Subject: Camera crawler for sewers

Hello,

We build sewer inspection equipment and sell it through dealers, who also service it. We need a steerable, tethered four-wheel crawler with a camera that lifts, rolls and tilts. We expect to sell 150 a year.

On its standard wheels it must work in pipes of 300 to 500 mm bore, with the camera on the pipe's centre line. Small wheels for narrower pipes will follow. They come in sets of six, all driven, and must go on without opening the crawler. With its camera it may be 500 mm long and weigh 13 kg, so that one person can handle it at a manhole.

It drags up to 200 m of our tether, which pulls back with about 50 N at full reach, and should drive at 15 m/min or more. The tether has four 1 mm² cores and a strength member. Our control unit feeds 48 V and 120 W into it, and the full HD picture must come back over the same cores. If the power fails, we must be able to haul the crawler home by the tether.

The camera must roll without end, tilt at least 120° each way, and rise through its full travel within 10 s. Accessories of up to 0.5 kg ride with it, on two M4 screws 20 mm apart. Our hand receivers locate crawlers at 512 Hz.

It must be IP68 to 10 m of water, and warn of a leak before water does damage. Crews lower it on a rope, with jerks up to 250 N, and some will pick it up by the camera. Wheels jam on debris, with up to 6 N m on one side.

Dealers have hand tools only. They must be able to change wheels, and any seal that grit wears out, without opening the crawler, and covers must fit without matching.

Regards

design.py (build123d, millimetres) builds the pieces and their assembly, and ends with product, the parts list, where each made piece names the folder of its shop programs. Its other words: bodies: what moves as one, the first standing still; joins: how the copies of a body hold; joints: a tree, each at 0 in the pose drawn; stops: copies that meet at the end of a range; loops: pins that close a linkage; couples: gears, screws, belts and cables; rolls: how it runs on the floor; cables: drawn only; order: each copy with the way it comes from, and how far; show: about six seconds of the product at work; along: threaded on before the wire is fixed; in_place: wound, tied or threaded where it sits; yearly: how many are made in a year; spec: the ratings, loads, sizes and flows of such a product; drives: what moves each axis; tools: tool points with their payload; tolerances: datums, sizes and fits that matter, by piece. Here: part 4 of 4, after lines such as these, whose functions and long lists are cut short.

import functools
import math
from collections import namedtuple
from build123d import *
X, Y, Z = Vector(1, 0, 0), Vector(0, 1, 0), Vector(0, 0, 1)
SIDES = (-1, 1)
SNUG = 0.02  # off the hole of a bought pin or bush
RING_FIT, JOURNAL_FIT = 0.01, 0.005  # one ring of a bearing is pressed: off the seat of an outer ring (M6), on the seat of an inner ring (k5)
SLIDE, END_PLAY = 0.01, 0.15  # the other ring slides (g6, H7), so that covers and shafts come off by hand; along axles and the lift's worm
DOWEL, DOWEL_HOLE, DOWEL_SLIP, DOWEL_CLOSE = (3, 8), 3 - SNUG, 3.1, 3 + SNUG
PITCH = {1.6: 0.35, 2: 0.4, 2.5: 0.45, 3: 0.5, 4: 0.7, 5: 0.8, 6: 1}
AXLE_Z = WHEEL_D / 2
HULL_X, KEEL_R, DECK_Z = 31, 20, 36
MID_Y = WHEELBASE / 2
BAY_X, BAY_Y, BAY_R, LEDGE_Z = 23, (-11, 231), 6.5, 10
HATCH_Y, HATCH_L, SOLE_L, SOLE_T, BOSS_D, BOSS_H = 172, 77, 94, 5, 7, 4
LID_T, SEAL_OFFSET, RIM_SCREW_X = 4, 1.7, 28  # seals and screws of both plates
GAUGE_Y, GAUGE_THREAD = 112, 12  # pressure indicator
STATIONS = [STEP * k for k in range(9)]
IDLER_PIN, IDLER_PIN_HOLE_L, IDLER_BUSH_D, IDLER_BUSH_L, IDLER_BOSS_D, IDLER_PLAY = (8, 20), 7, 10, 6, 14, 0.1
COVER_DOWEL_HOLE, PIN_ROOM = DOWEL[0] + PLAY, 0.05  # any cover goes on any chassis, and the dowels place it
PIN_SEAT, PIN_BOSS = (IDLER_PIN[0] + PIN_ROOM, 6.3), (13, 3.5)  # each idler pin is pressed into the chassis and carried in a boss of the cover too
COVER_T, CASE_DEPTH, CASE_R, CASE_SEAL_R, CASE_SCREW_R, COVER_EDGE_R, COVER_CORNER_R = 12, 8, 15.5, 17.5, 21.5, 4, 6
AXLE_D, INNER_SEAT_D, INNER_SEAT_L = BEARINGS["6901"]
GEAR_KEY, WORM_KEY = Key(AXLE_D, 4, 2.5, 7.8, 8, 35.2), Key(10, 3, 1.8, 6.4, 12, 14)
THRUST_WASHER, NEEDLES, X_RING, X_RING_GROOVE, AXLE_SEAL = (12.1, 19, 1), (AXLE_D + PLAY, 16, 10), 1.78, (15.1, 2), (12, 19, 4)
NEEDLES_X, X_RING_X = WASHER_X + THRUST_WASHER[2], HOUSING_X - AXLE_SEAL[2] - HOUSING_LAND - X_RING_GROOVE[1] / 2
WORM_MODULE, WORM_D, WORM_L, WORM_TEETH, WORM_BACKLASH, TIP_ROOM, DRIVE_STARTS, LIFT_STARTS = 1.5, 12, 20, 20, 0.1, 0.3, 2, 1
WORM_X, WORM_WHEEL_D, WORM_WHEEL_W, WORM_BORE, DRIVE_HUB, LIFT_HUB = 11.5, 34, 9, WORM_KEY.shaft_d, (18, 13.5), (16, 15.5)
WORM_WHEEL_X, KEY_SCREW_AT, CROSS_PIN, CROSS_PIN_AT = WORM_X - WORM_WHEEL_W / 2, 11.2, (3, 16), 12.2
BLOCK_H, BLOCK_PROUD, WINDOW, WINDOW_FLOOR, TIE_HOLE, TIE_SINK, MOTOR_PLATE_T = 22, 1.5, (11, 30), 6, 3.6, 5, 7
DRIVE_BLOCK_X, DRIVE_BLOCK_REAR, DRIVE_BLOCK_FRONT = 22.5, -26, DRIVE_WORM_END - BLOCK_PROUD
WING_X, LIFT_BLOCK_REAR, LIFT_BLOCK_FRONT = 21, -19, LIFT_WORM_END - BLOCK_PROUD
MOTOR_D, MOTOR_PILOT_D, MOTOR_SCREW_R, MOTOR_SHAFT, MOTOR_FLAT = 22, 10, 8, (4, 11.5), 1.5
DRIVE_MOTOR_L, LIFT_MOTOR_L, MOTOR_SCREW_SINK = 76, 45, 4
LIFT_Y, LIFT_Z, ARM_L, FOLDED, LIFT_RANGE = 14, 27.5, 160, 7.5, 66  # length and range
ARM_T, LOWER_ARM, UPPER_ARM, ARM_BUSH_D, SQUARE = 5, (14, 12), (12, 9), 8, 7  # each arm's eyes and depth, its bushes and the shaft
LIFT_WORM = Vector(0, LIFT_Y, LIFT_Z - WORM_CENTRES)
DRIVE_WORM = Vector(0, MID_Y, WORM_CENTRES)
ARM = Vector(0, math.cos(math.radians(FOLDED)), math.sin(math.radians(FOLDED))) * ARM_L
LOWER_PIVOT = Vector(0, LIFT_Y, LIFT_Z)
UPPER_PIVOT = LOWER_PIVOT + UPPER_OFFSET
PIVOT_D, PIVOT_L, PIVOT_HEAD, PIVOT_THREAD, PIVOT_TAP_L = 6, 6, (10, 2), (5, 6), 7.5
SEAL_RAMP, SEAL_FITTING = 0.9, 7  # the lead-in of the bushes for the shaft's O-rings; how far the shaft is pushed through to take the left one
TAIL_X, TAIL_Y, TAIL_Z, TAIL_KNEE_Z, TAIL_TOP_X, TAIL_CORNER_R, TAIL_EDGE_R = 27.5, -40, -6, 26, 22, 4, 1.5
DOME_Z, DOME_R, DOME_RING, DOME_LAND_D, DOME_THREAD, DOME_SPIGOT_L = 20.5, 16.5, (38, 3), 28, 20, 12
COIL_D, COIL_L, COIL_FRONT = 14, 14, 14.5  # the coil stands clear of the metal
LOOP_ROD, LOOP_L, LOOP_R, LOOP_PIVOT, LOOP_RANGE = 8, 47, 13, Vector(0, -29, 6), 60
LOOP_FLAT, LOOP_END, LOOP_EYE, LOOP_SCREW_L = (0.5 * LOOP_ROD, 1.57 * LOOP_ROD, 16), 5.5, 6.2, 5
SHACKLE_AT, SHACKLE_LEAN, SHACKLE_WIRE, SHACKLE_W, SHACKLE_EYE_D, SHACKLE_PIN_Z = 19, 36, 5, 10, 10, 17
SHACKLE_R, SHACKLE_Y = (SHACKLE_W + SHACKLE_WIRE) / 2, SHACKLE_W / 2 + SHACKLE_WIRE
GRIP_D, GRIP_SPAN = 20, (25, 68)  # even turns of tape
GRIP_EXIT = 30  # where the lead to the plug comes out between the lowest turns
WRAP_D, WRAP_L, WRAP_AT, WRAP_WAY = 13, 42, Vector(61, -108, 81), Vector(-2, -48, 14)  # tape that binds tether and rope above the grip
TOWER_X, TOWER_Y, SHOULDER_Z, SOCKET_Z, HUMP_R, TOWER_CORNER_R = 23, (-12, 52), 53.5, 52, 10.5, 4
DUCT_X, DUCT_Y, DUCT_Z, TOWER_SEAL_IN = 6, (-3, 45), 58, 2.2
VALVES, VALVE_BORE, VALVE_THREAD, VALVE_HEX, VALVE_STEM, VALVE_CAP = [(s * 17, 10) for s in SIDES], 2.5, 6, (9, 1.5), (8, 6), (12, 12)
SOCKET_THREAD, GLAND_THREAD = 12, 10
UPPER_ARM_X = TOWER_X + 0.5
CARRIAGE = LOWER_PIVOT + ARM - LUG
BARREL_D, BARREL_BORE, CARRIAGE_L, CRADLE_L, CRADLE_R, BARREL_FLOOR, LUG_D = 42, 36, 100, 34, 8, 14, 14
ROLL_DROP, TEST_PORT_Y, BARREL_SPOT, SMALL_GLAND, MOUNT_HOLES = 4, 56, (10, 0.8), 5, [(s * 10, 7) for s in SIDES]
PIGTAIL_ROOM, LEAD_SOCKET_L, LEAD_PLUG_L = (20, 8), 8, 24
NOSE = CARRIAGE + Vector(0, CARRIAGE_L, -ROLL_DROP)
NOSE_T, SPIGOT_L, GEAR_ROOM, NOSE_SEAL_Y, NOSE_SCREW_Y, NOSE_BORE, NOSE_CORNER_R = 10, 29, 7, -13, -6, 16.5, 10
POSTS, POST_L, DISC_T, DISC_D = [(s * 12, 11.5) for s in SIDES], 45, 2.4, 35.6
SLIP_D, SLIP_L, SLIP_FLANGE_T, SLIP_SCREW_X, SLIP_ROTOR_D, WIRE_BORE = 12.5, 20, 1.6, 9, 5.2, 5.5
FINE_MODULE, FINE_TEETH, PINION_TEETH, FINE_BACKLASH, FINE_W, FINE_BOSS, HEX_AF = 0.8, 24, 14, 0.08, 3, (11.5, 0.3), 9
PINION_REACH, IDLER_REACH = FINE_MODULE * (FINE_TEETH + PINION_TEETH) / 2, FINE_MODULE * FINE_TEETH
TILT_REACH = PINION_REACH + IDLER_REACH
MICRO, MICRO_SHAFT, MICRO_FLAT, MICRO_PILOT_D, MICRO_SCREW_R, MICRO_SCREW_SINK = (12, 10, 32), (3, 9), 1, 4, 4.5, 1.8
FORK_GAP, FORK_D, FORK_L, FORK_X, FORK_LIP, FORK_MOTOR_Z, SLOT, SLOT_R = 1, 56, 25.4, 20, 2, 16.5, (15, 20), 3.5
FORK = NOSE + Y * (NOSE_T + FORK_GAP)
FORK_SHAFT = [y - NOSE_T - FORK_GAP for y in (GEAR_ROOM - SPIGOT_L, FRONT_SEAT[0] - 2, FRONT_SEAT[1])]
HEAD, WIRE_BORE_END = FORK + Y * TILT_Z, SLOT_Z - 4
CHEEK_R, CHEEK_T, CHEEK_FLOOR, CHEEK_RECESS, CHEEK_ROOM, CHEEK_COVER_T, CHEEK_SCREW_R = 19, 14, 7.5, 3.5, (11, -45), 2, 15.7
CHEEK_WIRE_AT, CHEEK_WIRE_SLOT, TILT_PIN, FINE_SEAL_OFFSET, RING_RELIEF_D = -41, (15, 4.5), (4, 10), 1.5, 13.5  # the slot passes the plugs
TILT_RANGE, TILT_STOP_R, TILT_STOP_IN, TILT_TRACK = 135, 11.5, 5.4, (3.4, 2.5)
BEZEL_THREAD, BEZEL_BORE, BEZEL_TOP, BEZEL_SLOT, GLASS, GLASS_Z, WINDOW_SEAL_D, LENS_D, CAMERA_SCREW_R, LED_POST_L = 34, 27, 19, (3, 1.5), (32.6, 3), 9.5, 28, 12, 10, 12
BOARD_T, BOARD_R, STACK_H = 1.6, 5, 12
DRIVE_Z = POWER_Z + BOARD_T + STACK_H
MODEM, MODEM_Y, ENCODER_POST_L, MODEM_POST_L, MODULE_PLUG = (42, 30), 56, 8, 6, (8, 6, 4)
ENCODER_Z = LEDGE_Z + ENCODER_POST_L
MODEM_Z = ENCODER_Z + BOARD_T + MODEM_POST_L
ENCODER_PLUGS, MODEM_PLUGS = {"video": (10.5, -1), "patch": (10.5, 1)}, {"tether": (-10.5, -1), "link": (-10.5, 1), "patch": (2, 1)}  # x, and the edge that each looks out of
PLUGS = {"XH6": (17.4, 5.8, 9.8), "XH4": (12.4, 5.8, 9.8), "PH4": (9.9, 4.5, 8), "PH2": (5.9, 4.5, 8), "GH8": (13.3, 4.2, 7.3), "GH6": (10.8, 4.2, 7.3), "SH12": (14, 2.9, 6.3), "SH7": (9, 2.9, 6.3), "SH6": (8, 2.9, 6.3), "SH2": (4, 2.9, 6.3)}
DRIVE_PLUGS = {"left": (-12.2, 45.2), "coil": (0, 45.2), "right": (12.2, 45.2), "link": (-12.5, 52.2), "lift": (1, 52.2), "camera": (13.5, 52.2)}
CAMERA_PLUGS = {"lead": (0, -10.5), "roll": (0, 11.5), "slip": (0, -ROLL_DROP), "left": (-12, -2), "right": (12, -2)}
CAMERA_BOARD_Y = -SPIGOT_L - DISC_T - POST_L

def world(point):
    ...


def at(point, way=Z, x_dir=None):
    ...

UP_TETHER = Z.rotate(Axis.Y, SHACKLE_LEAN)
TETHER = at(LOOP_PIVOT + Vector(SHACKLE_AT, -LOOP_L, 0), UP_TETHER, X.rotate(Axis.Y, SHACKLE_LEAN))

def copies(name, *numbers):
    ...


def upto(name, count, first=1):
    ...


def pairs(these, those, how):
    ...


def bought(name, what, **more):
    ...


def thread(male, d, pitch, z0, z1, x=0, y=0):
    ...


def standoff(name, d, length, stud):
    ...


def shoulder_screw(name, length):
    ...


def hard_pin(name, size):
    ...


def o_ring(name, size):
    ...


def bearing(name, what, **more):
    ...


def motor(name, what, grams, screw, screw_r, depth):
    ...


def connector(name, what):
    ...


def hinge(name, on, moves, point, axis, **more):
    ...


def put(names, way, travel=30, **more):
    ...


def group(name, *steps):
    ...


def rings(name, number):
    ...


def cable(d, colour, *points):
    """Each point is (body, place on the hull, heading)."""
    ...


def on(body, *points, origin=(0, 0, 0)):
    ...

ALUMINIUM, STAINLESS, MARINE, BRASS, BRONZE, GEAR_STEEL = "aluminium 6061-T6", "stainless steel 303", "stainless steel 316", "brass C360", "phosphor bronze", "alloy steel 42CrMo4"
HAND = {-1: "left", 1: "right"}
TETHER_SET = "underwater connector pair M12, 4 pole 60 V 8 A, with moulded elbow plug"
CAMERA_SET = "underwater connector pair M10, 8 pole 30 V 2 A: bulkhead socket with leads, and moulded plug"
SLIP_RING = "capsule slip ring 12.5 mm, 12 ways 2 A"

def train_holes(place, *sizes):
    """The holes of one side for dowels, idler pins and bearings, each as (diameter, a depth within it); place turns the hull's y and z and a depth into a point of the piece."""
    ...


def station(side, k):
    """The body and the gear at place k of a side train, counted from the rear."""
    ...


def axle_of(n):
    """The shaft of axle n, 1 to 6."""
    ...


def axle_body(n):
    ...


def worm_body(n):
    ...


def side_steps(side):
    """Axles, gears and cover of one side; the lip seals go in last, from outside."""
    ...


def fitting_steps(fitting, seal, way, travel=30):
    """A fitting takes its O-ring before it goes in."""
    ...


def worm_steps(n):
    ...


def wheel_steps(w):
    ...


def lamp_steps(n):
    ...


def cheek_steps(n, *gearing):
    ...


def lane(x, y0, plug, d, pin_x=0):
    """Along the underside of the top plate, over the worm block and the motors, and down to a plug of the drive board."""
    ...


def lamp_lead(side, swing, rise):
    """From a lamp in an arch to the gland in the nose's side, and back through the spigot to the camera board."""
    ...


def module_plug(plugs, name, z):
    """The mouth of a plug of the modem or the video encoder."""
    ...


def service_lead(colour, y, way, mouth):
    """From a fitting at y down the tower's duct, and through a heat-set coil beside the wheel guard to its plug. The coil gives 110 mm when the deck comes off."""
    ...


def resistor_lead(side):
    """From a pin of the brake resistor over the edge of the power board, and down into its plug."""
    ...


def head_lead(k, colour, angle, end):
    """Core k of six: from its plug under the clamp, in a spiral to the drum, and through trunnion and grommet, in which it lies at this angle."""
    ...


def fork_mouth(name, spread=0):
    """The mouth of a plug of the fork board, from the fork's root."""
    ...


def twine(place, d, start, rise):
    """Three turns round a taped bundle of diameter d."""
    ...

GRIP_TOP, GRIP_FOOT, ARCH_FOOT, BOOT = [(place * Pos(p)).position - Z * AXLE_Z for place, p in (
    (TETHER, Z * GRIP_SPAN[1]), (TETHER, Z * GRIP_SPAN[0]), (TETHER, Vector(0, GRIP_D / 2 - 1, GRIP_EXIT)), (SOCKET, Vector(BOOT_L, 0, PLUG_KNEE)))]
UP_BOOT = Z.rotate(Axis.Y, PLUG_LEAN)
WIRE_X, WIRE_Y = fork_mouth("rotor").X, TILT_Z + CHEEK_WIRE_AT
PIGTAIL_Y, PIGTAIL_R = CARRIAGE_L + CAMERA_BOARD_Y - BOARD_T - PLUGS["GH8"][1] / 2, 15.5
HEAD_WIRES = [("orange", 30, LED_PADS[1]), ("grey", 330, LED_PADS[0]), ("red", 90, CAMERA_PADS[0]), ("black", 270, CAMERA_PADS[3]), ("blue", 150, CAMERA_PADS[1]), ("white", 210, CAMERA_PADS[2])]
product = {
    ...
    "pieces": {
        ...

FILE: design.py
        **motor("Lift motor", "planetary gear motor 22 mm, 24 V 4 W, 231:1, with Hall encoder", 80, 2, MOTOR_SCREW_R, 4),
        **motor("Camera motor", "micro gear motor 12 x 10 mm, 12 V 1 W, 1000:1, with 0.3 N m slip clutch and Hall encoder", 12, 1.6, MICRO_SCREW_R, 2.6),
        **bought("Worm wheel", "throated worm wheel, module 1.5, 20 teeth, for 2 starts, CuAl10Ni, keyed", material=BRONZE, finish="bronze", threads=[{"male": False, "d": 3, "pitch": PITCH[3], "from": [DRIVE_HUB[0] / 2, 0, KEY_SCREW_AT], "to": [WORM_KEY.hub_r, 0, KEY_SCREW_AT]}]),
        **bought("Lift worm wheel", "throated worm wheel, module 1.5, 20 teeth, for 1 start, CuAl10Ni", material=BRONZE, finish="bronze"),
        **bearing("Hull bearing", "BEARING 6901"), **bearing("Worm bearing", "sealed angular contact ball bearing 719/8, 25 degrees, 8 x 19 x 6", material="bearing steel 100Cr6", finish="steel"),
        **bought("Worm shim", "precision bearing shim 16 x 19 x 0.3, from a set of 0.15 to 0.7", material="stainless steel 304", finish="steel"),
        **bought("Needle bearing", "drawn cup needle bearing HK 1210, 12 x 16 x 10", material="bearing steel 100Cr6", finish="steel"),
        **bought("Thrust washer", "bronze thrust washer 12 x 19 x 1", material=BRONZE, finish="bronze"), **bought("Worm bush", "flanged bronze plain bush 8 x 10 x 6, flange 14 x 1", material=BRONZE, finish="bronze"),
        **bought("Gas seal", "X-ring 12.42 x 1.78 FKM 80, for turning shafts to 10 bar", material="rubber FKM", finish="black rubber"),
        **bearing("Front roll bearing", "BEARING 6802"), **bearing("Rear roll bearing", "BEARING 6800"), **bearing("Tilt bearing", "ball bearing 6700-2RS, 10 x 15 x 4", material="stainless steel 420", finish="steel"),
        **bought("Axle seal", "double-lip shaft seal 12 x 19 x 4 FKM", material="rubber FKM", finish="black rubber"), **bought("Roll seal", "double-lip shaft seal 17 x 26 x 5 FKM", material="rubber FKM", finish="black rubber"),
        **o_ring("Top seal", "182 x 1.5"), **o_ring("Bottom seal", "76 x 1.5"), **o_ring("Cover seal", "185 x 1.5"), **o_ring("Tower seal", "60 x 1.5"), **o_ring("Fork seal", "22 x 1"), **o_ring("Cheek seal", "48 x 1"),
        **bought("Dome seal", "ORING 23x1.5"), **bought("Tail seal", "ORING 10x1.5"), **bought("Shaft O-ring", "ORING 8x1"), **bought("Nose seal", "ORING 33x1.5"), **bought("Lamp seal", "ORING 13x1"), **bought("Window seal", "ORING 28x1.5"),
        **bought("Port seal", "ORING 12x1.5"), **bought("Valve seal", "ORING 6x1"), **bought("Lead gland seal", "ORING 10x1"), **bought("Lamp gland seal", "ORING 5x1"), **bought("Test plug seal", "ORING 5x1"),
        **bought("Idler bush", "bronze plain bush 8 x 10 x 6", material=BRONZE, finish="bronze"), **bought("Arm bush", "polymer plain bush 6 x 8 x 6, length h13", material="acetal (POM)", finish="grey plastic"),
        **bought("Gear key", "parallel key DIN 6885 A 4 x 4 x 8", material="steel C45", finish="steel"), **bought("Worm wheel key", "parallel key DIN 6885 A 3 x 3 x 12", material="steel C45", finish="steel"),
        **{name: {"bought": size, "material": MARINE, "finish": "stainless steel"} for name, size in {
            "Top screw": "ISO7380 M3x10", "Bottom screw": "ISO7380 M3x10", "Cover screw": "ISO4762 M3x12", "Hub screw": "ISO7380 M4x12", "Wheel bolt": "ISO7380 M6x25", "Wheel washer": "wedge-lock washer pair M6, 6.5 x 13.5 x 2", "Cap bolt": "ISO7380 M6x10",
            "Motor screw": "ISO4762 M2x6", "Drive tie screw": "ISO4762 M3x45", "Lift tie screw": "ISO4762 M3x40", "Drive block screw": "ISO4762 M3x30", "Lift block screw": "ISO4762 M3x12",
            "Board screw": "ISO7380 M3x6", "Tower screw": "ISO7380 M4x10", "Arm screw": "ISO7380 M4x8", "Arm washer": "large washer DIN 9021 4.3 x 12 x 1", "Nose screw": "ISO7380 M3x8", "Slip ring screw": "ISO4762 M2x4",
            "Camera board screw": "ISO7380 M2.5x6", "Camera motor screw": "ISO4762 M1.6x4", "Cheek bolt": "ISO7380 M3x25", "Cheek screw": "ISO7380 M3x8", "LED board screw": "ISO4762 M2x5", "Tail screw": "ISO4762 M3x20",
            "Fork board screw": "ISO4762 M2x4", "Lead clamp screw": "ISO4762 M2x6", "Guard screw": "ISO7380 M2.5x6", "Resistor screw": "ISO7380 M3x8",
            "Stop pin": "grooved pin ISO 8741 4 x 10", "Lift stop": "grooved pin ISO 8741 4 x 12", "Cheek dowel": "ISO2338 3x8", "Cover dowel": "ISO2338 3x8", "Tail dowel": "ISO2338 3x8", "Tilt stop pin": "ISO2338 3x8"}.items()},
        **bought("Block dowel", "ISO2338 3x8"), **hard_pin("Idler pin", IDLER_PIN), **hard_pin("Cross pin", CROSS_PIN), **hard_pin("Tilt pin", TILT_PIN), **bought("Gear clip", "DIN6799 8"),
        **bought("Worm wheel screw", "ISO4026 M3x3"), **bought("Disc dowel", "ISO2338 2.5x6"), **bought("Fork board washer", "NYLON M2"),
        **shoulder_screw("Pivot screw", PIVOT_L), **shoulder_screw("Loop screw", LOOP_SCREW_L),
        **standoff("Board standoff", 3, STACK_H, 6), **standoff("Encoder standoff", 3, ENCODER_POST_L, 5), **standoff("Modem standoff", 3, MODEM_POST_L, 5), **standoff("Camera standoff", 2.5, POST_L, 6), **standoff("LED standoff", 2, LED_POST_L, 5),
        **bought("Lead gland", "sealed cable gland M10 x 1, IP68", material=BRASS, finish="nickel", threads=[thread(True, GLAND_THREAD, 1, 0, -6)]),
        **bought("Lamp gland", "sealed cable gland M5 x 0.5, IP68", material=BRASS, finish="nickel", threads=[thread(True, SMALL_GLAND, 0.5, 0, -3)]),
        **bought("Test plug", "screw plug M5 x 0.5 with hexagon socket", material=MARINE, finish="stainless steel", threads=[thread(True, SMALL_GLAND, 0.5, 0, -3)]),
        **bought("Camera socket", CAMERA_SET, material=MARINE, finish="stainless steel", grams=9, threads=[thread(True, GLAND_THREAD, 1, 0, PIGTAIL_ROOM[1] - BARREL_FLOOR), thread(True, GLAND_THREAD, 1, LEAD_SOCKET_L, 2.5)]),
        **bought("Camera connector", CAMERA_SET, material="PVC", finish="black plastic", grams=7, threads=[thread(False, GLAND_THREAD, 1, 3, LEAD_SOCKET_L)]),
        **{name: {"bought": what, "material": MARINE, "finish": "stainless steel", "threads": [thread(True, VALVE_THREAD, 0.75, 0, -5), thread(True, VALVE_STEM[0], 0.75, VALVE_HEX[1] + VALVE_STEM[1] - 1, VALVE_HEX[1])]}
           for name, what in (("Fill valve", "gas fill valve M6 x 0.75"), ("Relief valve", "relief valve 1 bar M6 x 0.75"))},
        **bought("Pressure indicator", "pressure indicator 0.34 bar M12 x 1, 19 mm hexagon", material=MARINE, finish="stainless steel", grams=12, threads=[thread(True, GAUGE_THREAD, 1, 0, -LID_T)]),
        **bought("Tether socket", TETHER_SET, material=MARINE, finish="#2a2a2e nickel", grams=16, threads=[thread(True, SOCKET_THREAD, 1, 0, -9)]),
        **bought("Coupling nut", TETHER_SET, material=BRASS, finish="#e8c050 anodised"), **bought("Tether plug", TETHER_SET, material="PVC", finish="black plastic", grams=14),
        **bought("Shackle", "D shackle 5 mm, 10 x 20 inside, 3 kN", material=MARINE, finish="stainless steel", threads=[{"male": False, "d": SHACKLE_WIRE, "pitch": PITCH[SHACKLE_WIRE], "from": [0, SHACKLE_W / 2, SHACKLE_PIN_Z], "to": [0, SHACKLE_Y, SHACKLE_PIN_Z]}]),
        **bought("Shackle pin", "screw pin M5 x 20 for the D shackle", material=MARINE, finish="stainless steel", threads=[thread(True, SHACKLE_WIRE, PITCH[SHACKLE_WIRE], -SHACKLE_Y - SHACKLE_W / 2 + 1, -2 * SHACKLE_Y)]),
        **bought("Tether link", "welded oval link 3.5 mm, 3 kN", material=MARINE, finish="stainless steel"),
        **bought("Tether grip", "self-amalgamating tape 19 mm", material="rubber EPDM", finish="black rubber"),
        **bought("Locating coil", "sonde coil 512 Hz on a ferrite core, 14 x 14", material="copper", finish="copper", grams=12),
        **bought("Grommet", "silicone grommet sleeve 1.5 x 5.5 x 3", material="silicone", finish="black rubber"),
        **bought("Brake resistor", "thick-film power resistor 20 ohm 50 W, insulated TO-220, with leads", finish="black plastic", grams=2),
        **bought("Modem", "powerline Ethernet modem module with CAN gateway and 12 V outlet, 48 V 3 W", finish="green plastic", grams=18),
        **bought("Video encoder", "H.264 video encoder module, AHD 1080p in, Ethernet out, 12 V 2 W", finish="green plastic", grams=12),
        **bought("Slip ring", SLIP_RING, finish="black plastic", grams=8), **bought("Slip ring rotor", SLIP_RING, finish="black plastic", grams=2),
        **bought("Camera module", "autofocus camera module 1920 x 1080, AHD out on one pair, 12 V 1.5 W", finish="black plastic", grams=14), **bought("Lamp module", "LED spot module with driver and lens, 12 V 3 W, 13 x 12", material=ALUMINIUM, finish="white plastic", grams=4),
        **bought("Window", "sapphire window 12 x 3", material="glass", finish="clear", grams=1.4), **bought("LED window", "toughened glass ring 32.6 x 14.1 x 3", material="glass", finish="clear", grams=5),
        **bought("Lamp glass", "glass window 16.6 x 2", material="glass", finish="clear", grams=1),
        **connector("Motor plug", "JST XH header and plug, 6 pole 3 A"), **connector("Camera plug", "JST PH header and plug, 4 pole 2 A"), **connector("Link plug", "JST XH header and plug, 4 pole 3 A"), **connector("Coil plug", "JST SH header and plug, 2 pole 1 A"),
        **connector("Lift plug", "JST GH header and plug, 6 pole 1 A"), **connector("Lead plug", "JST GH side-entry header and plug, 8 pole 1 A"), **connector("Roll plug", "JST SH header and plug, 6 pole 1 A"), **connector("Slip ring plug", "JST SH header and plug, 12 pole 1 A"),
        **connector("Resistor plug", "JST PH header and plug, 2 pole 2 A"), **connector("Rotor plug", "JST SH side-entry header and plug, 12 pole 1 A"), **connector("Fork plug", "JST SH side-entry header and plug, 6 pole 1 A"),
        **connector("Head plug", "JST SH side-entry header and plug, 7 pole 1 A"), **connector("Lamp plug", "JST SH header and plug, 2 pole 1 A"), **bought("Stacking header", "stacking header and socket 2 x 5, 2.54 mm, 3 A a pin", material="PA6", finish="black plastic", grams=2),
    },
    "bodies": {
        "hull": ["Chassis-1"],
        **{station(s, 4 * k)[0]: axle_body(k + 1 + 3 * (s > 0)) for s in SIDES for k in range(3)},
        **{name: [gear, gear.replace("gear", "bush")] for name, gear in (station(s, k) for s in SIDES for k in range(9) if k % 4)},
        "left worm": worm_body(1), "right worm": worm_body(2), "lift worm": ["Lift worm-1", "Lift motor shaft-1", *upto("Thrust collar", 2)],
        "lower arms": ["Lift shaft-1", "Lift worm wheel-1", "Cross pin-1", *copies("Arm bush", 3, 6), *[c for name in ("Lower arm", "Arm washer", "Arm screw", "Shaft O-ring") for c in upto(name, 2)]],
        "left upper arm": ["Upper arm-1", *copies("Arm bush", 1, 2)], "right upper arm": ["Upper arm-2", *copies("Arm bush", 4, 5)],
        "carriage": [*[f"{name}-1" for name in ("Carriage", "Nose", "Nose seal", "Front roll bearing outer", "Rear roll bearing outer", "Roll seal", "Motor disc", "Slip ring", "Camera board", "Roll plug", "Slip ring plug", "Camera motor")],
                     *[c for name in ("Nose screw", "Lamp body", "Lamp module", "Lamp seal", "Lamp glass", "Slip ring screw", "Camera standoff", "Camera board screw", "Lamp plug", "Camera motor screw", "Lift stop", "Disc dowel") for c in upto(name, 2)],
                     *upto("Lamp gland", 4), *upto("Lamp gland seal", 4), *copies("Pivot screw", 2, 3, 5, 6), "Camera socket-1", "Camera connector-1", "Lead gland seal-2", "Lead plug-1", "Test plug-1", "Test plug seal-1"],
        "roll pinion": ["Pinion-1", "Camera motor shaft-1"],
        "fork": [*[f"{name}-1" for name in ("Fork hub", "Roll sleeve", "Front roll bearing inner", "Rear roll bearing inner", "Slip ring rotor", "Camera gear", "Gear clip", "Tilt pin", "Fork board", "Fork board screw", "Lead clamp", "Rotor plug", "Fork plug", "Head plug")], "Camera motor-2", *copies("Camera motor screw", 3, 4),
                 *[c for name in ("Cheek", "Fork seal", "Cheek seal", "Cheek cover", "Tilt bearing outer", "Lead clamp screw") for c in upto(name, 2)], *upto("Fork board washer", 3), *upto("Cheek dowel", 4), *upto("Cheek bolt", 4), *upto("Cheek screw", 4)],
        "tilt pinion": ["Pinion-2", "Camera motor shaft-2"], "tilt idler": ["Tilt idler-1"],
        "head": [*[f"{name}-1" for name in ("Head shell", "Wire trunnion", "Grommet", "Drive trunnion", "Camera module", "LED board", "Window seal", "LED window", "Lens hood", "Window", "Bezel")], "Camera gear-2", "Gear clip-2", *upto("Shaft O-ring", 4, 3),
                 *[c for name in ("Tilt bearing inner", "Tilt stop pin", "LED standoff", "LED board screw") for c in upto(name, 2)]],
        "tail": ["Tail loop-1", "Shackle-1", "Shackle pin-1"], "tether": ["Tether link-1", "Tether grip-1"],
    },
    # Every screw without a locking patch or a wedge-lock washer, but for the shackle's pin, goes in with medium thread locker.
    "joins": [
        *pairs(upto("Idler pin", 12) + upto("Cover dowel", 4) + upto("Block dowel", 4) + upto("Tail dowel", 2), "Chassis-1", "press"), *pairs(upto("Stop pin", 4), "Tail block-1", "press"),
        *[join for name in ("Axle seal", "Needle bearing") for join in pairs(upto(name, 6), copies("Gear cover", 1, 1, 1, 2, 2, 2), "press")],
        *[join for name in ("Hull bearing inner", "Gear key") for join in pairs(upto(name, 6), [axle_of(n) for n in range(1, 7)], "press")],
        *pairs(upto("Worm wheel key", 2), upto("Middle axle", 2), "press"), *pairs(upto("Idler bush", 12), upto("Idler gear", 12), "press"), *pairs(upto("Tyre", 4), upto("Hub", 4), "overmould"),
        ["Cross pin-1", "Lift worm wheel-1", "press"], *pairs(upto("Worm bearing inner", 4), copies("Worm", 1, 1, 2, 2), "press"),
        *pairs(upto("Thrust collar", 2), "Lift worm-1", "press"), *pairs(upto("Worm bush", 2), ["Lift block-1", "Lift motor plate-1"], "press"),
        *pairs(upto("Arm bush", 6), ["Upper arm-1", "Upper arm-1", "Lower arm-1", "Upper arm-2", "Upper arm-2", "Lower arm-2"], "press"),
        *pairs(["Front roll bearing outer-1", "Rear roll bearing outer-1", "Roll seal-1", *upto("Disc dowel", 2)], "Nose-1", "press"), ["Tilt pin-1", "Cheek-2", "press"],
        *pairs(upto("Lift stop", 2), "Carriage-1", "press"), *pairs(upto("Cheek dowel", 4), "Fork hub-1", "press"),
        *pairs(["Wire trunnion-1", "Drive trunnion-1", *upto("Tilt stop pin", 2)], "Head shell-1", "press"), ["Grommet-1", "Wire trunnion-1", "press"],
        # Retaining compound, which also seals the roll sleeve and the lift bushes
        ["Roll sleeve-1", "Fork hub-1", "glue"], *pairs(upto("Lift bush", 2), "Chassis-1", "glue"),
        *pairs(upto("Tilt bearing outer", 2), upto("Cheek", 2), "glue"), *pairs(upto("Pinion", 2), upto("Camera motor shaft", 2), "glue"),
        # Potting; a bead of silicone that yields to run-out and peels for service; thermal adhesive
        *pairs(["Locating coil-1", "Slip ring rotor-1", *upto("Lamp module", 2)], ["Dome-1", "Fork hub-1", *upto("Lamp body", 2)], "glue"),
        # Black epoxy, which seals both windows to the hood
        *pairs(["LED window-1", "Window-1"], "Lens hood-1", "glue"),
        *pairs([*upto("Motor plug", 2), "Link plug-1", "Camera plug-1", "Coil plug-1", "Lift plug-1"], "Drive board-1", "solder"), *pairs(["Stacking header-1", "Resistor plug-1"], "Power board-1", "solder"),
        *pairs(["Lead plug-1", "Roll plug-1", "Slip ring plug-1", *upto("Lamp plug", 2)], "Camera board-1", "solder"), *pairs(["Rotor plug-1", "Fork plug-1", "Head plug-1"], "Fork board-1", "solder"),
        ["Shackle-1", "Tail loop-1", "linked"], ["Tether grip-1", "Tether link-1", "linked"],
    ],
    "joints": [
        *[hinge(station(s, k)[0], "hull", station(s, k)[0], (s * HULL_X, y, 0), -X) for s in SIDES for k, y in enumerate(STATIONS)],
        *[hinge(f"{HAND[s]} worm", "hull", f"{HAND[s]} worm", DRIVE_WORM + X * s * WORM_X, Y) for s in SIDES],
        hinge("lift", "hull", "lower arms", LOWER_PIVOT, X, range=[0, LIFT_RANGE]), hinge("lift worm", "hull", "lift worm", LIFT_WORM, Y),
        hinge("level", "lower arms", "carriage", LOWER_PIVOT + ARM, X),
        *[hinge(f"{HAND[s]} upper arm", "hull", f"{HAND[s]} upper arm", UPPER_PIVOT + X * s * (UPPER_ARM_X + ARM_T / 2), X) for s in SIDES],
        hinge("camera roll", "carriage", "fork", NOSE, Y), hinge("roll pinion", "carriage", "roll pinion", NOSE + Vector(0, -SPIGOT_L, PINION_REACH), Y),
        hinge("camera tilt", "fork", "head", HEAD, X, range=[-TILT_RANGE, TILT_RANGE]),
        *[hinge(name, "fork", name, HEAD + Vector(FORK_X + CHEEK_FLOOR, -reach, 0), X) for name, reach in (("tilt idler", IDLER_REACH), ("tilt pinion", TILT_REACH))],
        hinge("tail", "hull", "tail", LOOP_PIVOT, -X, range=[0, LOOP_RANGE], holds_by="hand"),
        hinge("tether", "tail", "tether", TETHER.position - Z * AXLE_Z + UP_TETHER * SHACKLE_PIN_Z, Y, slack=True, holds_by="hand"),
    ],
    "loops": [{"between": [f"{HAND[s]} upper arm", "carriage"], "at": list(world(UPPER_PIVOT + ARM + X * s * (UPPER_ARM_X + ARM_T / 2))), "axis": [1, 0, 0]} for s in SIDES],
    "stops": [{"joint": "tail", "at": 0, "between": ["Tail loop-1", "Stop pin-1"]}, {"joint": "tail", "at": LOOP_RANGE, "between": ["Tail loop-1", "Stop pin-2"]},
              {"joint": "lift", "at": LIFT_RANGE, "between": ["Upper arm-2", "Lift stop-2"]},
              *[{"joint": "camera tilt", "at": s * TILT_RANGE, "between": ["Tilt stop pin-2", "Cheek-2"]} for s in SIDES]],
    "couples": [
        *[{"follows": station(s, k + 1)[0], "drive": station(s, k)[0], "ratio": -1, "between": [station(s, k + 1)[1], station(s, k)[1]]} for s in SIDES for k in range(8)],
        *[{"follows": f"{HAND[s]} worm", "drive": f"{HAND[s]} middle axle", "ratio": -WORM_TEETH / DRIVE_STARTS, "between": [f"Worm-{n}", f"Worm wheel-{n}"], "starts": DRIVE_STARTS} for n, s in enumerate(SIDES, 1)],
        {"follows": "lift worm", "drive": "lift", "ratio": -WORM_TEETH / LIFT_STARTS, "between": ["Lift worm-1", "Lift worm wheel-1"]},
        {"follows": "roll pinion", "drive": "camera roll", "ratio": -FINE_TEETH / PINION_TEETH, "between": ["Pinion-1", "Camera gear-1"]},
        {"follows": "tilt idler", "drive": "camera tilt", "ratio": -1, "between": ["Tilt idler-1", "Camera gear-2"]},
        {"follows": "tilt pinion", "drive": "tilt idler", "ratio": -FINE_TEETH / PINION_TEETH, "between": ["Pinion-2", "Tilt idler-1"]},
    ],
    "drives": [
        # 32 mN m x 20 x 10 at 0.81 (gearhead) x 0.77 (worm, 14 degrees) x 0.8 (side gears), less 0.2 for the seals, gives 3 N m a side; 9000 rpm gives 45 rpm, or 19 m/min.
        # The two-start worms run backward, so a dead crawler rolls home on its tether; on a slope the speed loop and the reel hold it. What the motors then generate goes to the brake resistor.
        # Both worm rooms and both gear cases are packed with synthetic gear grease, NLGI 1.
        *[{"joint": f"{HAND[s]} wheels", "by": [f"Drive motor-{n}", f"Drive motor shaft-{n}"], "rated": 3, "peak": 6, "speed": 270} for n, s in enumerate(SIDES, 1)],
        # 4.5 mN m x 231 x 20 at 22 % gives 4.5 N m. The one-start worm on its plain thrust collars holds the raised camera. The lift finds its zero where the carriage lands on the top plate.
        {"joint": "lift", "by": ["Lift motor-1", "Lift motor shaft-1"], "rated": 4.5, "peak": 7, "speed": 8},
        # The motors' clutches slip at 0.3 x 24 / 14 = 0.5 N m, so a hand may turn fork and head. The tilt finds its zero at a stop, the roll by the fork board's gravity sensor.
        *[{"joint": name, "by": [f"Camera motor-{n}", f"Camera motor shaft-{n}"], "rated": 0.3, "peak": 0.5, "speed": 40} for n, name in enumerate(("camera roll", "camera tilt"), 1)],
    ],
    "tools": [{"on": "Carriage-1", "at": list(world(CARRIAGE + Vector(0, MOUNT_HOLES[0][1], BARREL_D / 2))), "payload_kg": 0.5}],
    "rolls": {"along": [0, 1, 0], "wheels": [[station(s, k)[0], f"Tyre-{1 + (k > 0) + 2 * (s > 0)}"] for s in SIDES for k in (0, 8)]},
    # 24 V, 5 A: step-down on the power board, through the stacking header to the drive board's coil switch and bridges (drive motors 1.5 A, limit 2.9 A; lift 0.2 A, limit 0.27 A).
    # A chopper on the power board, fed by the 24 V rail itself and so awake in a dead crawler too, switches the brake resistor in at 27.3 V and out at 26.1 V: 1.4 A, 37 W. The tyres skid when 17 W come back.
    # 12 V, 1.5 A: step-down on the power board, fuse on the drive board; by the yellow lead to the camera board with both lamps, both camera motors, camera and LED ring (1.1 A).
    # 3.3 V, 0.1 A: a regulator on the drive board and on the camera board, for controllers, CAN, the five Hall encoders, the hull's inclinometer and pressure sensor, the humidity sensors of barrel and fork, and the fork's gravity sensor.
    # Each motor's cable carries its encoder. Tilt motor, camera and LED ring plug into the fork board, which hangs on the slip ring. There are no holding brakes or fans.
    # A lead that passes a gland or a hollow shaft is threaded on the bench with crimped contacts, which then click into their housing.
    "cables": [
        # tether and lowering rope
        cable(6, "black", *on("tether", ((55, -160, 97), (0, 1, -0.1)), ((59, -112, 85), (0.1, 1, -0.5)), (GRIP_TOP - X * 2, (-0.2, 0.7, -1)))),
        cable(7, "black", *on("tether", ((62, -160, 98), (0, 1, -0.1)), ((65, -112, 83), (0, 1, -0.5)), (GRIP_TOP + Vector(2, 0, -2), (-0.3, 0.7, -1)))),
        # The arch to the plug leaves the grip's foot and is 165 long. With the tether taut its ends lie 95 apart at most, and it needs 145 with its bends, so the tail loop takes all the pull.
        cable(6, "black", *on("tether", (ARCH_FOOT, (0.25, 1, 0.1))), *on("hull", ((52, -23, 39), (0.5, 1, 0.4)), ((65, -4, 61), (0, 0.2, 1)), ((40, -15, 85), (-1, -0.7, 0)), (BOOT, -UP_BOOT - Y * 0.3))),
        # the rope's turns at the tail loop
        *[cable(4, "black", *on("tail", (GRIP_FOOT + Vector(2, 3, rise), (-1, 0.25, -0.25)), ((0, -64, 17 + rise), (-1, 0.2, -0.2)), ((-22, -61, 13 + rise), (-1, 0, -0.2)), ((-34, -72, 11 + rise / 2), (0, -1, -0.05)),
                                ((-22, -83, 11 + rise / 2), X), ((5, -82, 11 + rise), (1, 0, 0.2)), (GRIP_FOOT + Vector(1, -3, rise - 3), (1, 0.2, 0.8)))) for rise in (3, 7)],
        # the tape above the grip, the twine that binds both, and its loose end
        cable(WRAP_D, "black", *on("tether", *[(WRAP_AT + WRAP_WAY.normalized() * run, WRAP_WAY) for run in (0, WRAP_L)])),
        twine(TETHER, GRIP_D, GRIP_EXIT + 5, 1.8), twine(at(WRAP_AT, WRAP_WAY.normalized(), WRAP_WAY.cross(Z)), WRAP_D, 1, 2.5),
        cable(1.5, "white", *on("tether", ((66, -136, 90), (1, 0.3, 0)), ((74, -131, 84), (0, 0.3, -1)), ((73, -125, 75), (-1, 0.5, -0.6)), ((66, -122, 75), (-1, 0.3, 0.2)))),
        # yellow lead to the carriage's socket, 230 long: its loop lies loose on the upper arms, and is drawn out as the lift rises
        cable(4, "yellow", *on("hull", ((0, TOWER_Y[1] - 4, SOCKET_Z), Y), ((0, TOWER_Y[1] + 13, SOCKET_Z), Y), ((-19, 79, 64), (-1, -0.5, 0.3))),
              *on("left upper arm", ((-32, 60, 63), (0, -1, 0.1)), ((-5, 42, 84), (1, 0, 0.1)), ((30, 54, 64), (0.3, 1, -0.8)), ((20, 98, 67), (-1, 0.7, -0.3))),
              *on("carriage", (CARRIAGE + Vector(0, -LEAD_PLUG_L, -ROLL_DROP), Y))),
        # the socket's supply and signal leads are long enough to be plugged in before the barrel's mouth, and coil up behind the board
        *[cable(1.6, colour, *on("carriage", ((out, BARREL_FLOOR - PIGTAIL_ROOM[1], -ROLL_DROP), Y), ((out, 15.5, 3), (0, 0.3, 1)),
                                 *[(((PIGTAIL_R + out) * math.cos(a), PIGTAIL_Y - 4.3 + k / 2, (PIGTAIL_R + out) * math.sin(a)), (-math.sin(a), 0, math.cos(a))) for k, a in enumerate(map(math.radians, range(180, 361, 60)))],
                                 ((7.7, PIGTAIL_Y - 1.5, 8 + out), -X), ((-out, PIGTAIL_Y - 1, 0), -Z), ((-out, PIGTAIL_Y, CAMERA_PLUGS["lead"][1] + PLUGS["GH8"][2] / 2), -Z), origin=CARRIAGE))
          for colour, out in (("red", 0.8), ("blue", -0.8))],
        # socket to modem (a twisted pair of AWG 22 in PTFE), the yellow lead's video pair to the encoder, encoder to modem, modem to drive board, and the yellow lead's supply cores, with a wave of slack over the motors
        service_lead("grey", DUCT_Y[0], Y, module_plug(MODEM_PLUGS, "tether", MODEM_Z)),
        service_lead("blue", TOWER_Y[1] - 6, -Y, module_plug(ENCODER_PLUGS, "video", ENCODER_Z)),
        cable(1.8, "grey", *on("hull", (module_plug(ENCODER_PLUGS, "patch", ENCODER_Z), Y), ((6.3, 77, 25.4), (-1, 0, 0.9)), (module_plug(MODEM_PLUGS, "patch", MODEM_Z), -Y))),
        cable(3, "red", *on("hull", (module_plug(MODEM_PLUGS, "link", MODEM_Z), Y), *lane(-13, 86, "link", 3))),

        cable(2.5, "yellow", *on("hull", ((-0.9, TOWER_Y[1] - 5, SOCKET_Z), -Y), ((-1.3, 38.3, 43), -Z), ((-1.3, 47, DECK_Z - 2), Y), ((13, 86, DECK_Z - 2), Y), ((13, 138, DECK_Z - 2), Y),
                                 *[((x, y, DECK_Z - 2), Y) for x, y in ((20, 155), (5, 181), (DRIVE_PLUGS["camera"][0], 201))], *lane(13, 86, "camera", 2.5)[2:])),
        # brake resistor, motors, and the locating coil, whose leads lie between the lift block and the hull's wall
        *map(resistor_lead, SIDES),
        *[cable(2.5, "black", *on("hull", (DRIVE_WORM + Vector(s * WORM_X, DRIVE_BLOCK_FRONT + MOTOR_PLATE_T + DRIVE_MOTOR_L, 0), Y), ((x, HATCH_Y + y, 13), -Z), ((x, HATCH_Y + y, DRIVE_Z + BOARD_T + PLUGS["XH6"][2]), -Z)))
          for s in SIDES for x, y in [DRIVE_PLUGS[HAND[s]]]],
        cable(2, "black", *on("hull", (LIFT_WORM + Vector(0, LIFT_BLOCK_FRONT + MOTOR_PLATE_T + LIFT_MOTOR_L - 3, MOTOR_D / 2 - 1), Z), ((0, 79.5, 27), Z), *lane(1, 86, "lift", 2, 1.5))),
        *[cable(0.8, colour, *on("hull", ((x, TAIL_Y + COIL_L - COIL_FRONT, DOME_Z), Y), ((x, -12, DOME_Z), Y), ((x - 4, -8, DOME_Z + x), -X), ((-17, -8, 18 + x), (-1, 0, -0.3)),
                                 *[((1 - BAY_X, y, 15 + x), Y) for y in (-3.5, 71)], ((-15, 78 - x, 19 + x), (1, 0, 0.6)), ((x - 6, 79 - x, 28), Z), *lane(x - 6, 86, "coil", 0.8, x))) for colour, x in (("white", -0.5), ("brown", 0.5))],
        # in the carriage: lamps, roll motor and slip ring
        lamp_lead(-1, 42, 6), lamp_lead(1, 60, 17),
        cable(2, "black", *on("carriage", ((0, -SPIGOT_L - DISC_T - MICRO[2], PINION_REACH), -Y), ((0, CAMERA_BOARD_Y + 6.2, CAMERA_PLUGS["roll"][1] + ROLL_DROP), -Y), origin=NOSE)),
        cable(3, "grey", *on("carriage", ((0, -SPIGOT_L - SLIP_L, 0), -Y), ((0, CAMERA_BOARD_Y + 6.2, 0), -Y), origin=NOSE)),
        # to the fork board: the slip ring's leads through the roll shaft, the tilt motor's, and those of camera and LED ring through the left trunnion
        *[cable(1.2, "grey", *on("fork", ((0, FORK_SHAFT[0] - 2, 1.3 * k), Y), ((0, 4, 1.3 * k), Y), ((-6, WIRE_Y, 1.3 * k), -X), ((WIRE_X + 3.8, WIRE_Y, mouth.Z), -X), (mouth, Y), origin=FORK))
          for k in (-1, 0, 1) for mouth in [fork_mouth("rotor", 3 * k)]],
        *[cable(1.2, "black", *on("fork", ((FORK_X + CHEEK_RECESS - MICRO[2], FORK_MOTOR_Z, -3), -X), ((-20, WIRE_Y, mouth.Z), -X), ((WIRE_X + 4, WIRE_Y, mouth.Z), -X), ((WIRE_X, WIRE_Y + 4, mouth.Z), Y), (mouth, Y), origin=FORK))
          for mouth in [fork_mouth("tilt", -0.4)]],
        *[head_lead(k, *wire) for k, wire in enumerate(HEAD_WIRES)],
    ],
    "order": [
        {"put": ["Chassis-1"]}, put(upto("Block dowel", 4), Z, 40),
        *side_steps(-1), *side_steps(1),
        *[step for n, s in enumerate(SIDES, 1) for step in ({"put": [f"Worm wheel-{n}"], "path": [[-s * (WORM_WHEEL_X + DRIVE_HUB[1] / 2), 0, 0], [0, 0, 60]]}, put(f"Worm wheel screw-{n}", Z, 50))],
        group("power", "Power board-1", put(["Stacking header-1", "Resistor plug-1"], Z)),
        group("sole", "Bottom plate-1", put("Bottom seal-1", Z), put("@power", Z), put(upto("Board standoff", 4), Z)), put("@sole", -Z, 40), put(upto("Bottom screw", 8), -Z),
        put("Brake resistor-1", Z, 50), put("Resistor screw-1", Z, 50),  # on thermal paste, and plugged in before the drive board covers it
        group("controller", "Drive board-1", put([*upto("Motor plug", 2), "Link plug-1", "Camera plug-1", "Coil plug-1", "Lift plug-1"], Z)), put("@controller", Z, 50), put(upto("Board screw", 4), Z, 50),
        group("drive motors", "Drive motor plate-1", *[put([f"Drive motor-{n}", f"Drive motor shaft-{n}"], Y) for n in (1, 2)], put(upto("Motor screw", 4), -Y)),
        # Each shim is picked by gauging how far its bearing stands out of the block, and how deep its seat in the motor plate is.
        group("drive", "Drive block-1", *worm_steps(1), *worm_steps(2), put(upto("Worm shim", 2), Y), put("@drive motors", Y), put(upto("Drive tie screw", 2), -Y, 50)),
        put("@drive", Z, 40), put(upto("Drive block screw", 4), Z, 40),
        group("lift motor", "Lift motor plate-1", put(["Lift motor-1", "Lift motor shaft-1"], Y), put(copies("Motor screw", 5, 6), -Y), put("Worm bush-2", -Y)),
        group("worm 3", "Lift worm-1", put("Thrust collar-1", -Y), put("Thrust collar-2", Y)),
        group("lift drive", "Lift block-1", put("Worm bush-1", Y, 45), put("@worm 3", Y, 45), put("@lift motor", Y), put(upto("Lift tie screw", 4), -Y, 45)),
        put("@lift drive", Z, 50), put(upto("Lift block screw", 4), Z, 40), put("Lift worm wheel-1", Z, 40),
        # No O-ring passes the worm wheel: the shaft is pushed through until its left groove stands outside the bush, takes that ring there over a fitting cone, and is drawn back.
        group("shaft", "Lift shaft-1", put("Shaft O-ring-2", X)), put("@shaft", X, 80), put("Shaft O-ring-1", -X, aside={copy: list(-X * SEAL_FITTING) for copy in ("Lift shaft-1", "Shaft O-ring-2")}),
        put("Cross pin-1", X.cross(ARM).normalized()), put("Wheel guard-1", Z, 40), put(upto("Guard screw", 2), Z, 40),
        put(upto("Encoder standoff", 4), Z, 40), put("Video encoder-1", Z), put(upto("Modem standoff", 4), Z, 40), put("Modem-1", Z), put(upto("Board screw", 4, 5), Z),
        group("stern", "Tail block-1", put(upto("Stop pin", 2), -X), put(upto("Stop pin", 2, 3), X), put("Tail seal-1", Y)), put(upto("Tail dowel", 2), -Y), put("@stern", -Y), put(upto("Tail screw", 4), -Y),
        put("Dome seal-1", -Y), group("sonde", "Dome-1", put("Locating coil-1", Y), put("Dome ring-1", Y)), put("@sonde", -Y),
        group("connector", ["Tether socket-1", "Coupling nut-1", "Tether plug-1"], put("Port seal-2", Y, 15)),
        group("deck", "Tower-1", put("@connector", -Y, 12), put("Tower seal-1", -Z), put("Top plate-1", -Z), put(upto("Tower screw", 4), -Z), put("Top seal-1", -Z), *fitting_steps("Pressure indicator-1", "Port seal-1", Z),
              *fitting_steps("Fill valve-1", "Valve seal-1", Z), *fitting_steps("Relief valve-1", "Valve seal-2", Z), put(upto("Valve cap", 2), Z), *fitting_steps("Lead gland-1", "Lead gland seal-1", Y)),
        # The deck lies upside down beside the hull while its three leads are plugged in; their coils draw back beside the guard as it is put on.
        put("@deck", Z), put(upto("Top screw", 12), Z),
        group("windows", "Lens hood-1", put("Window-1", Y), put("LED window-1", -Y)),
        group("head", "Head shell-1", *fitting_steps("Wire trunnion-1", "Shaft O-ring-5", -X), *fitting_steps("Drive trunnion-1", "Shaft O-ring-6", X),
              put(["Shaft O-ring-3", "Tilt stop pin-1"], -X), put(["Shaft O-ring-4", "Tilt stop pin-2"], X), put("Camera module-1", Y, 40), put(upto("LED standoff", 2), Y, 40),
              put("LED board-1", Y), put(upto("LED board screw", 2), Y), put("Grommet-1", -X), put("Window seal-1", Y), put("@windows", Y), put("Bezel-1", Y)),
        group("fork", "Fork hub-1", put("Roll sleeve-1", -Y, 45)),
        group("fork board", "Fork board-1", put(["Rotor plug-1", "Fork plug-1", "Head plug-1"], -X)),
        group("roll drive", "Motor disc-1", put(["Camera motor-1", "Camera motor shaft-1"], -Y), put(upto("Camera motor screw", 2), Y), put("Pinion-1", Y), put(["Slip ring-1", "Slip ring rotor-1"], -Y), put(upto("Slip ring screw", 2), -Y)),
        group("camera board", "Camera board-1", put("Lead plug-1", -Y), put(["Roll plug-1", "Slip ring plug-1", *upto("Lamp plug", 2)], Y)),
        # Lamps and slip ring are wired while the nose lies on the bench and the fork is still open.
        group("camera", "Nose-1", put(rings("Front roll bearing", 1), Y), put("Roll seal-1", Y), put(rings("Rear roll bearing", 1), -Y), put(upto("Disc dowel", 2), -Y), put("Nose seal-1", -Y), *lamp_steps(1), *lamp_steps(2),
              *[step for n, s in enumerate(SIDES, 1) for step in fitting_steps(f"Lamp gland-{n}", f"Lamp gland seal-{n}", X * s, 15)],
              put("@fork", Y, 45), put("Camera gear-1", -Y), {"put": ["Gear clip-1"], "path": [[0, 0, 8], [0, -20, 0]]},
              put("@roll drive", -Y), put(upto("Camera standoff", 2), -Y), put("@camera board", -Y), put(upto("Camera board screw", 2), -Y),
              *cheek_steps(2, put("Tilt pin-1", X), put(["Camera motor-2", "Camera motor shaft-2"], -X), put(copies("Camera motor screw", 3, 4), X), put("Pinion-2", X)),
              put("@head", -X, 60), *cheek_steps(1, put(upto("Fork board washer", 3), -X), put("@fork board", -X), put("Fork board screw-1", -X)),
              put("Lead clamp-1", -X), put(upto("Lead clamp screw", 2), -X),  # once the head's leads are wound and plugged in
              put("Camera gear-2", X), {"put": ["Gear clip-2"], "path": [[0, -8, 0], [20, 0, 0]]}, put("Tilt idler-1", X),
              *[step for n, s in enumerate(SIDES, 1) for step in (put(f"Cheek seal-{n}", X * s), put(f"Cheek cover-{n}", X * s), put(upto("Cheek bolt", 2, 2 * n - 1) + upto("Cheek screw", 2, 2 * n - 1), X * s))]),
        # Barrel, fork and head are one air space, and are leak-tested together, under vacuum, through the test plug's port.
        group("carriage", "Carriage-1", *fitting_steps("Camera socket-1", "Lead gland seal-2", -Y), put("@camera", Y, 95),
              *[put([f"Nose screw-{n}", f"Lift stop-{n}"], X * s, 15) for n, s in enumerate(SIDES, 1)], *fitting_steps("Test plug-1", "Test plug seal-1", -X, 15)),
        *[step for n, s in enumerate(SIDES, 1) for step in (
            group(f"lower arm {n}", f"Lower arm-{n}", put(f"Arm bush-{3 * n}", X * s)), put(f"@lower arm {n}", X * s), put(f"Arm washer-{n}", X * s), put(f"Arm screw-{n}", X * s))],
        put("@carriage", Z, 60),
        *[step for n, s in enumerate(SIDES, 1) for step in (
            group(f"upper arm {n}", f"Upper arm-{n}", put(upto("Arm bush", 2, 3 * n - 2), X * s)), put(f"@upper arm {n}", X * s), put(upto("Pivot screw", 3, 3 * n - 2), X * s))],
        put("Camera connector-1", -Y, 10),
        put("Tail loop-1", -Y), *[put(f"Loop screw-{n}", X * s) for n, s in enumerate(SIDES, 1)],
        *[step for n, s in enumerate(SIDES, 1) for step in (put(f"Axle cap-{n}", X * s), put(f"Cap bolt-{n}", X * s))],
        *[step for w in range(1, 5) for step in wheel_steps(w)],
        group("tether end", "Tether link-1", {"put": ["Tether grip-1"], "in_place": "wound"}),
        {"put": ["Shackle-1"], "path": [list(-X * SHACKLE_W), list(-UP_TETHER * 60)]}, put("@tether end", UP_TETHER), put("Shackle pin-1", -Y),
    ],
    "show": [
        {"move": {"roll": 220}, "seconds": 1.5}, {"light": True, "seconds": 0.3}, {"move": {"lift": 60, "roll": 320}, "seconds": 1.5},
        {"move": {"camera tilt": 90}, "seconds": 0.8}, {"move": {"camera roll": 360}, "seconds": 1.8}, {"move": {"camera tilt": 0, "lift": 0, "tail": 35}, "seconds": 1.2}, {"move": {"roll": 0, "tail": 0}, "seconds": 1.2},
    ],
    "tolerances": {
        "Chassis": {"features": [hole for s in SIDES for hole in train_holes(lambda y, z, depth: [s * (HULL_X - depth), y, z], (DOWEL_HOLE, 2), (IDLER_PIN[0] - SNUG, 2), (INNER_SEAT_D + SLIDE, 2))]},
        "Gear cover": {"features": train_holes(lambda y, z, depth: [y - MID_Y, z, depth], (COVER_DOWEL_HOLE, 2), (PIN_SEAT[0], CASE_DEPTH + 2), (NEEDLES[1] - RING_FIT, NEEDLES_X - HULL_X + 2))},
    },
    "spec": {
        "grams": 11000,
        "volts": 48, "watts": 120, "ip": 68,
        "loads": [{"on": "Tail loop-1", "newtons": 250, "way": [0, -1, 0]}, {"in": "Chassis-1", "bar": 0.7},  # lowering on the rope, with a jerk; the gas fill
                  {"joint": "lift", "newton_metres": 17}, {"joint": "left wheels", "newton_metres": 6}],  # picked up by its camera; a jammed wheel
    },
}
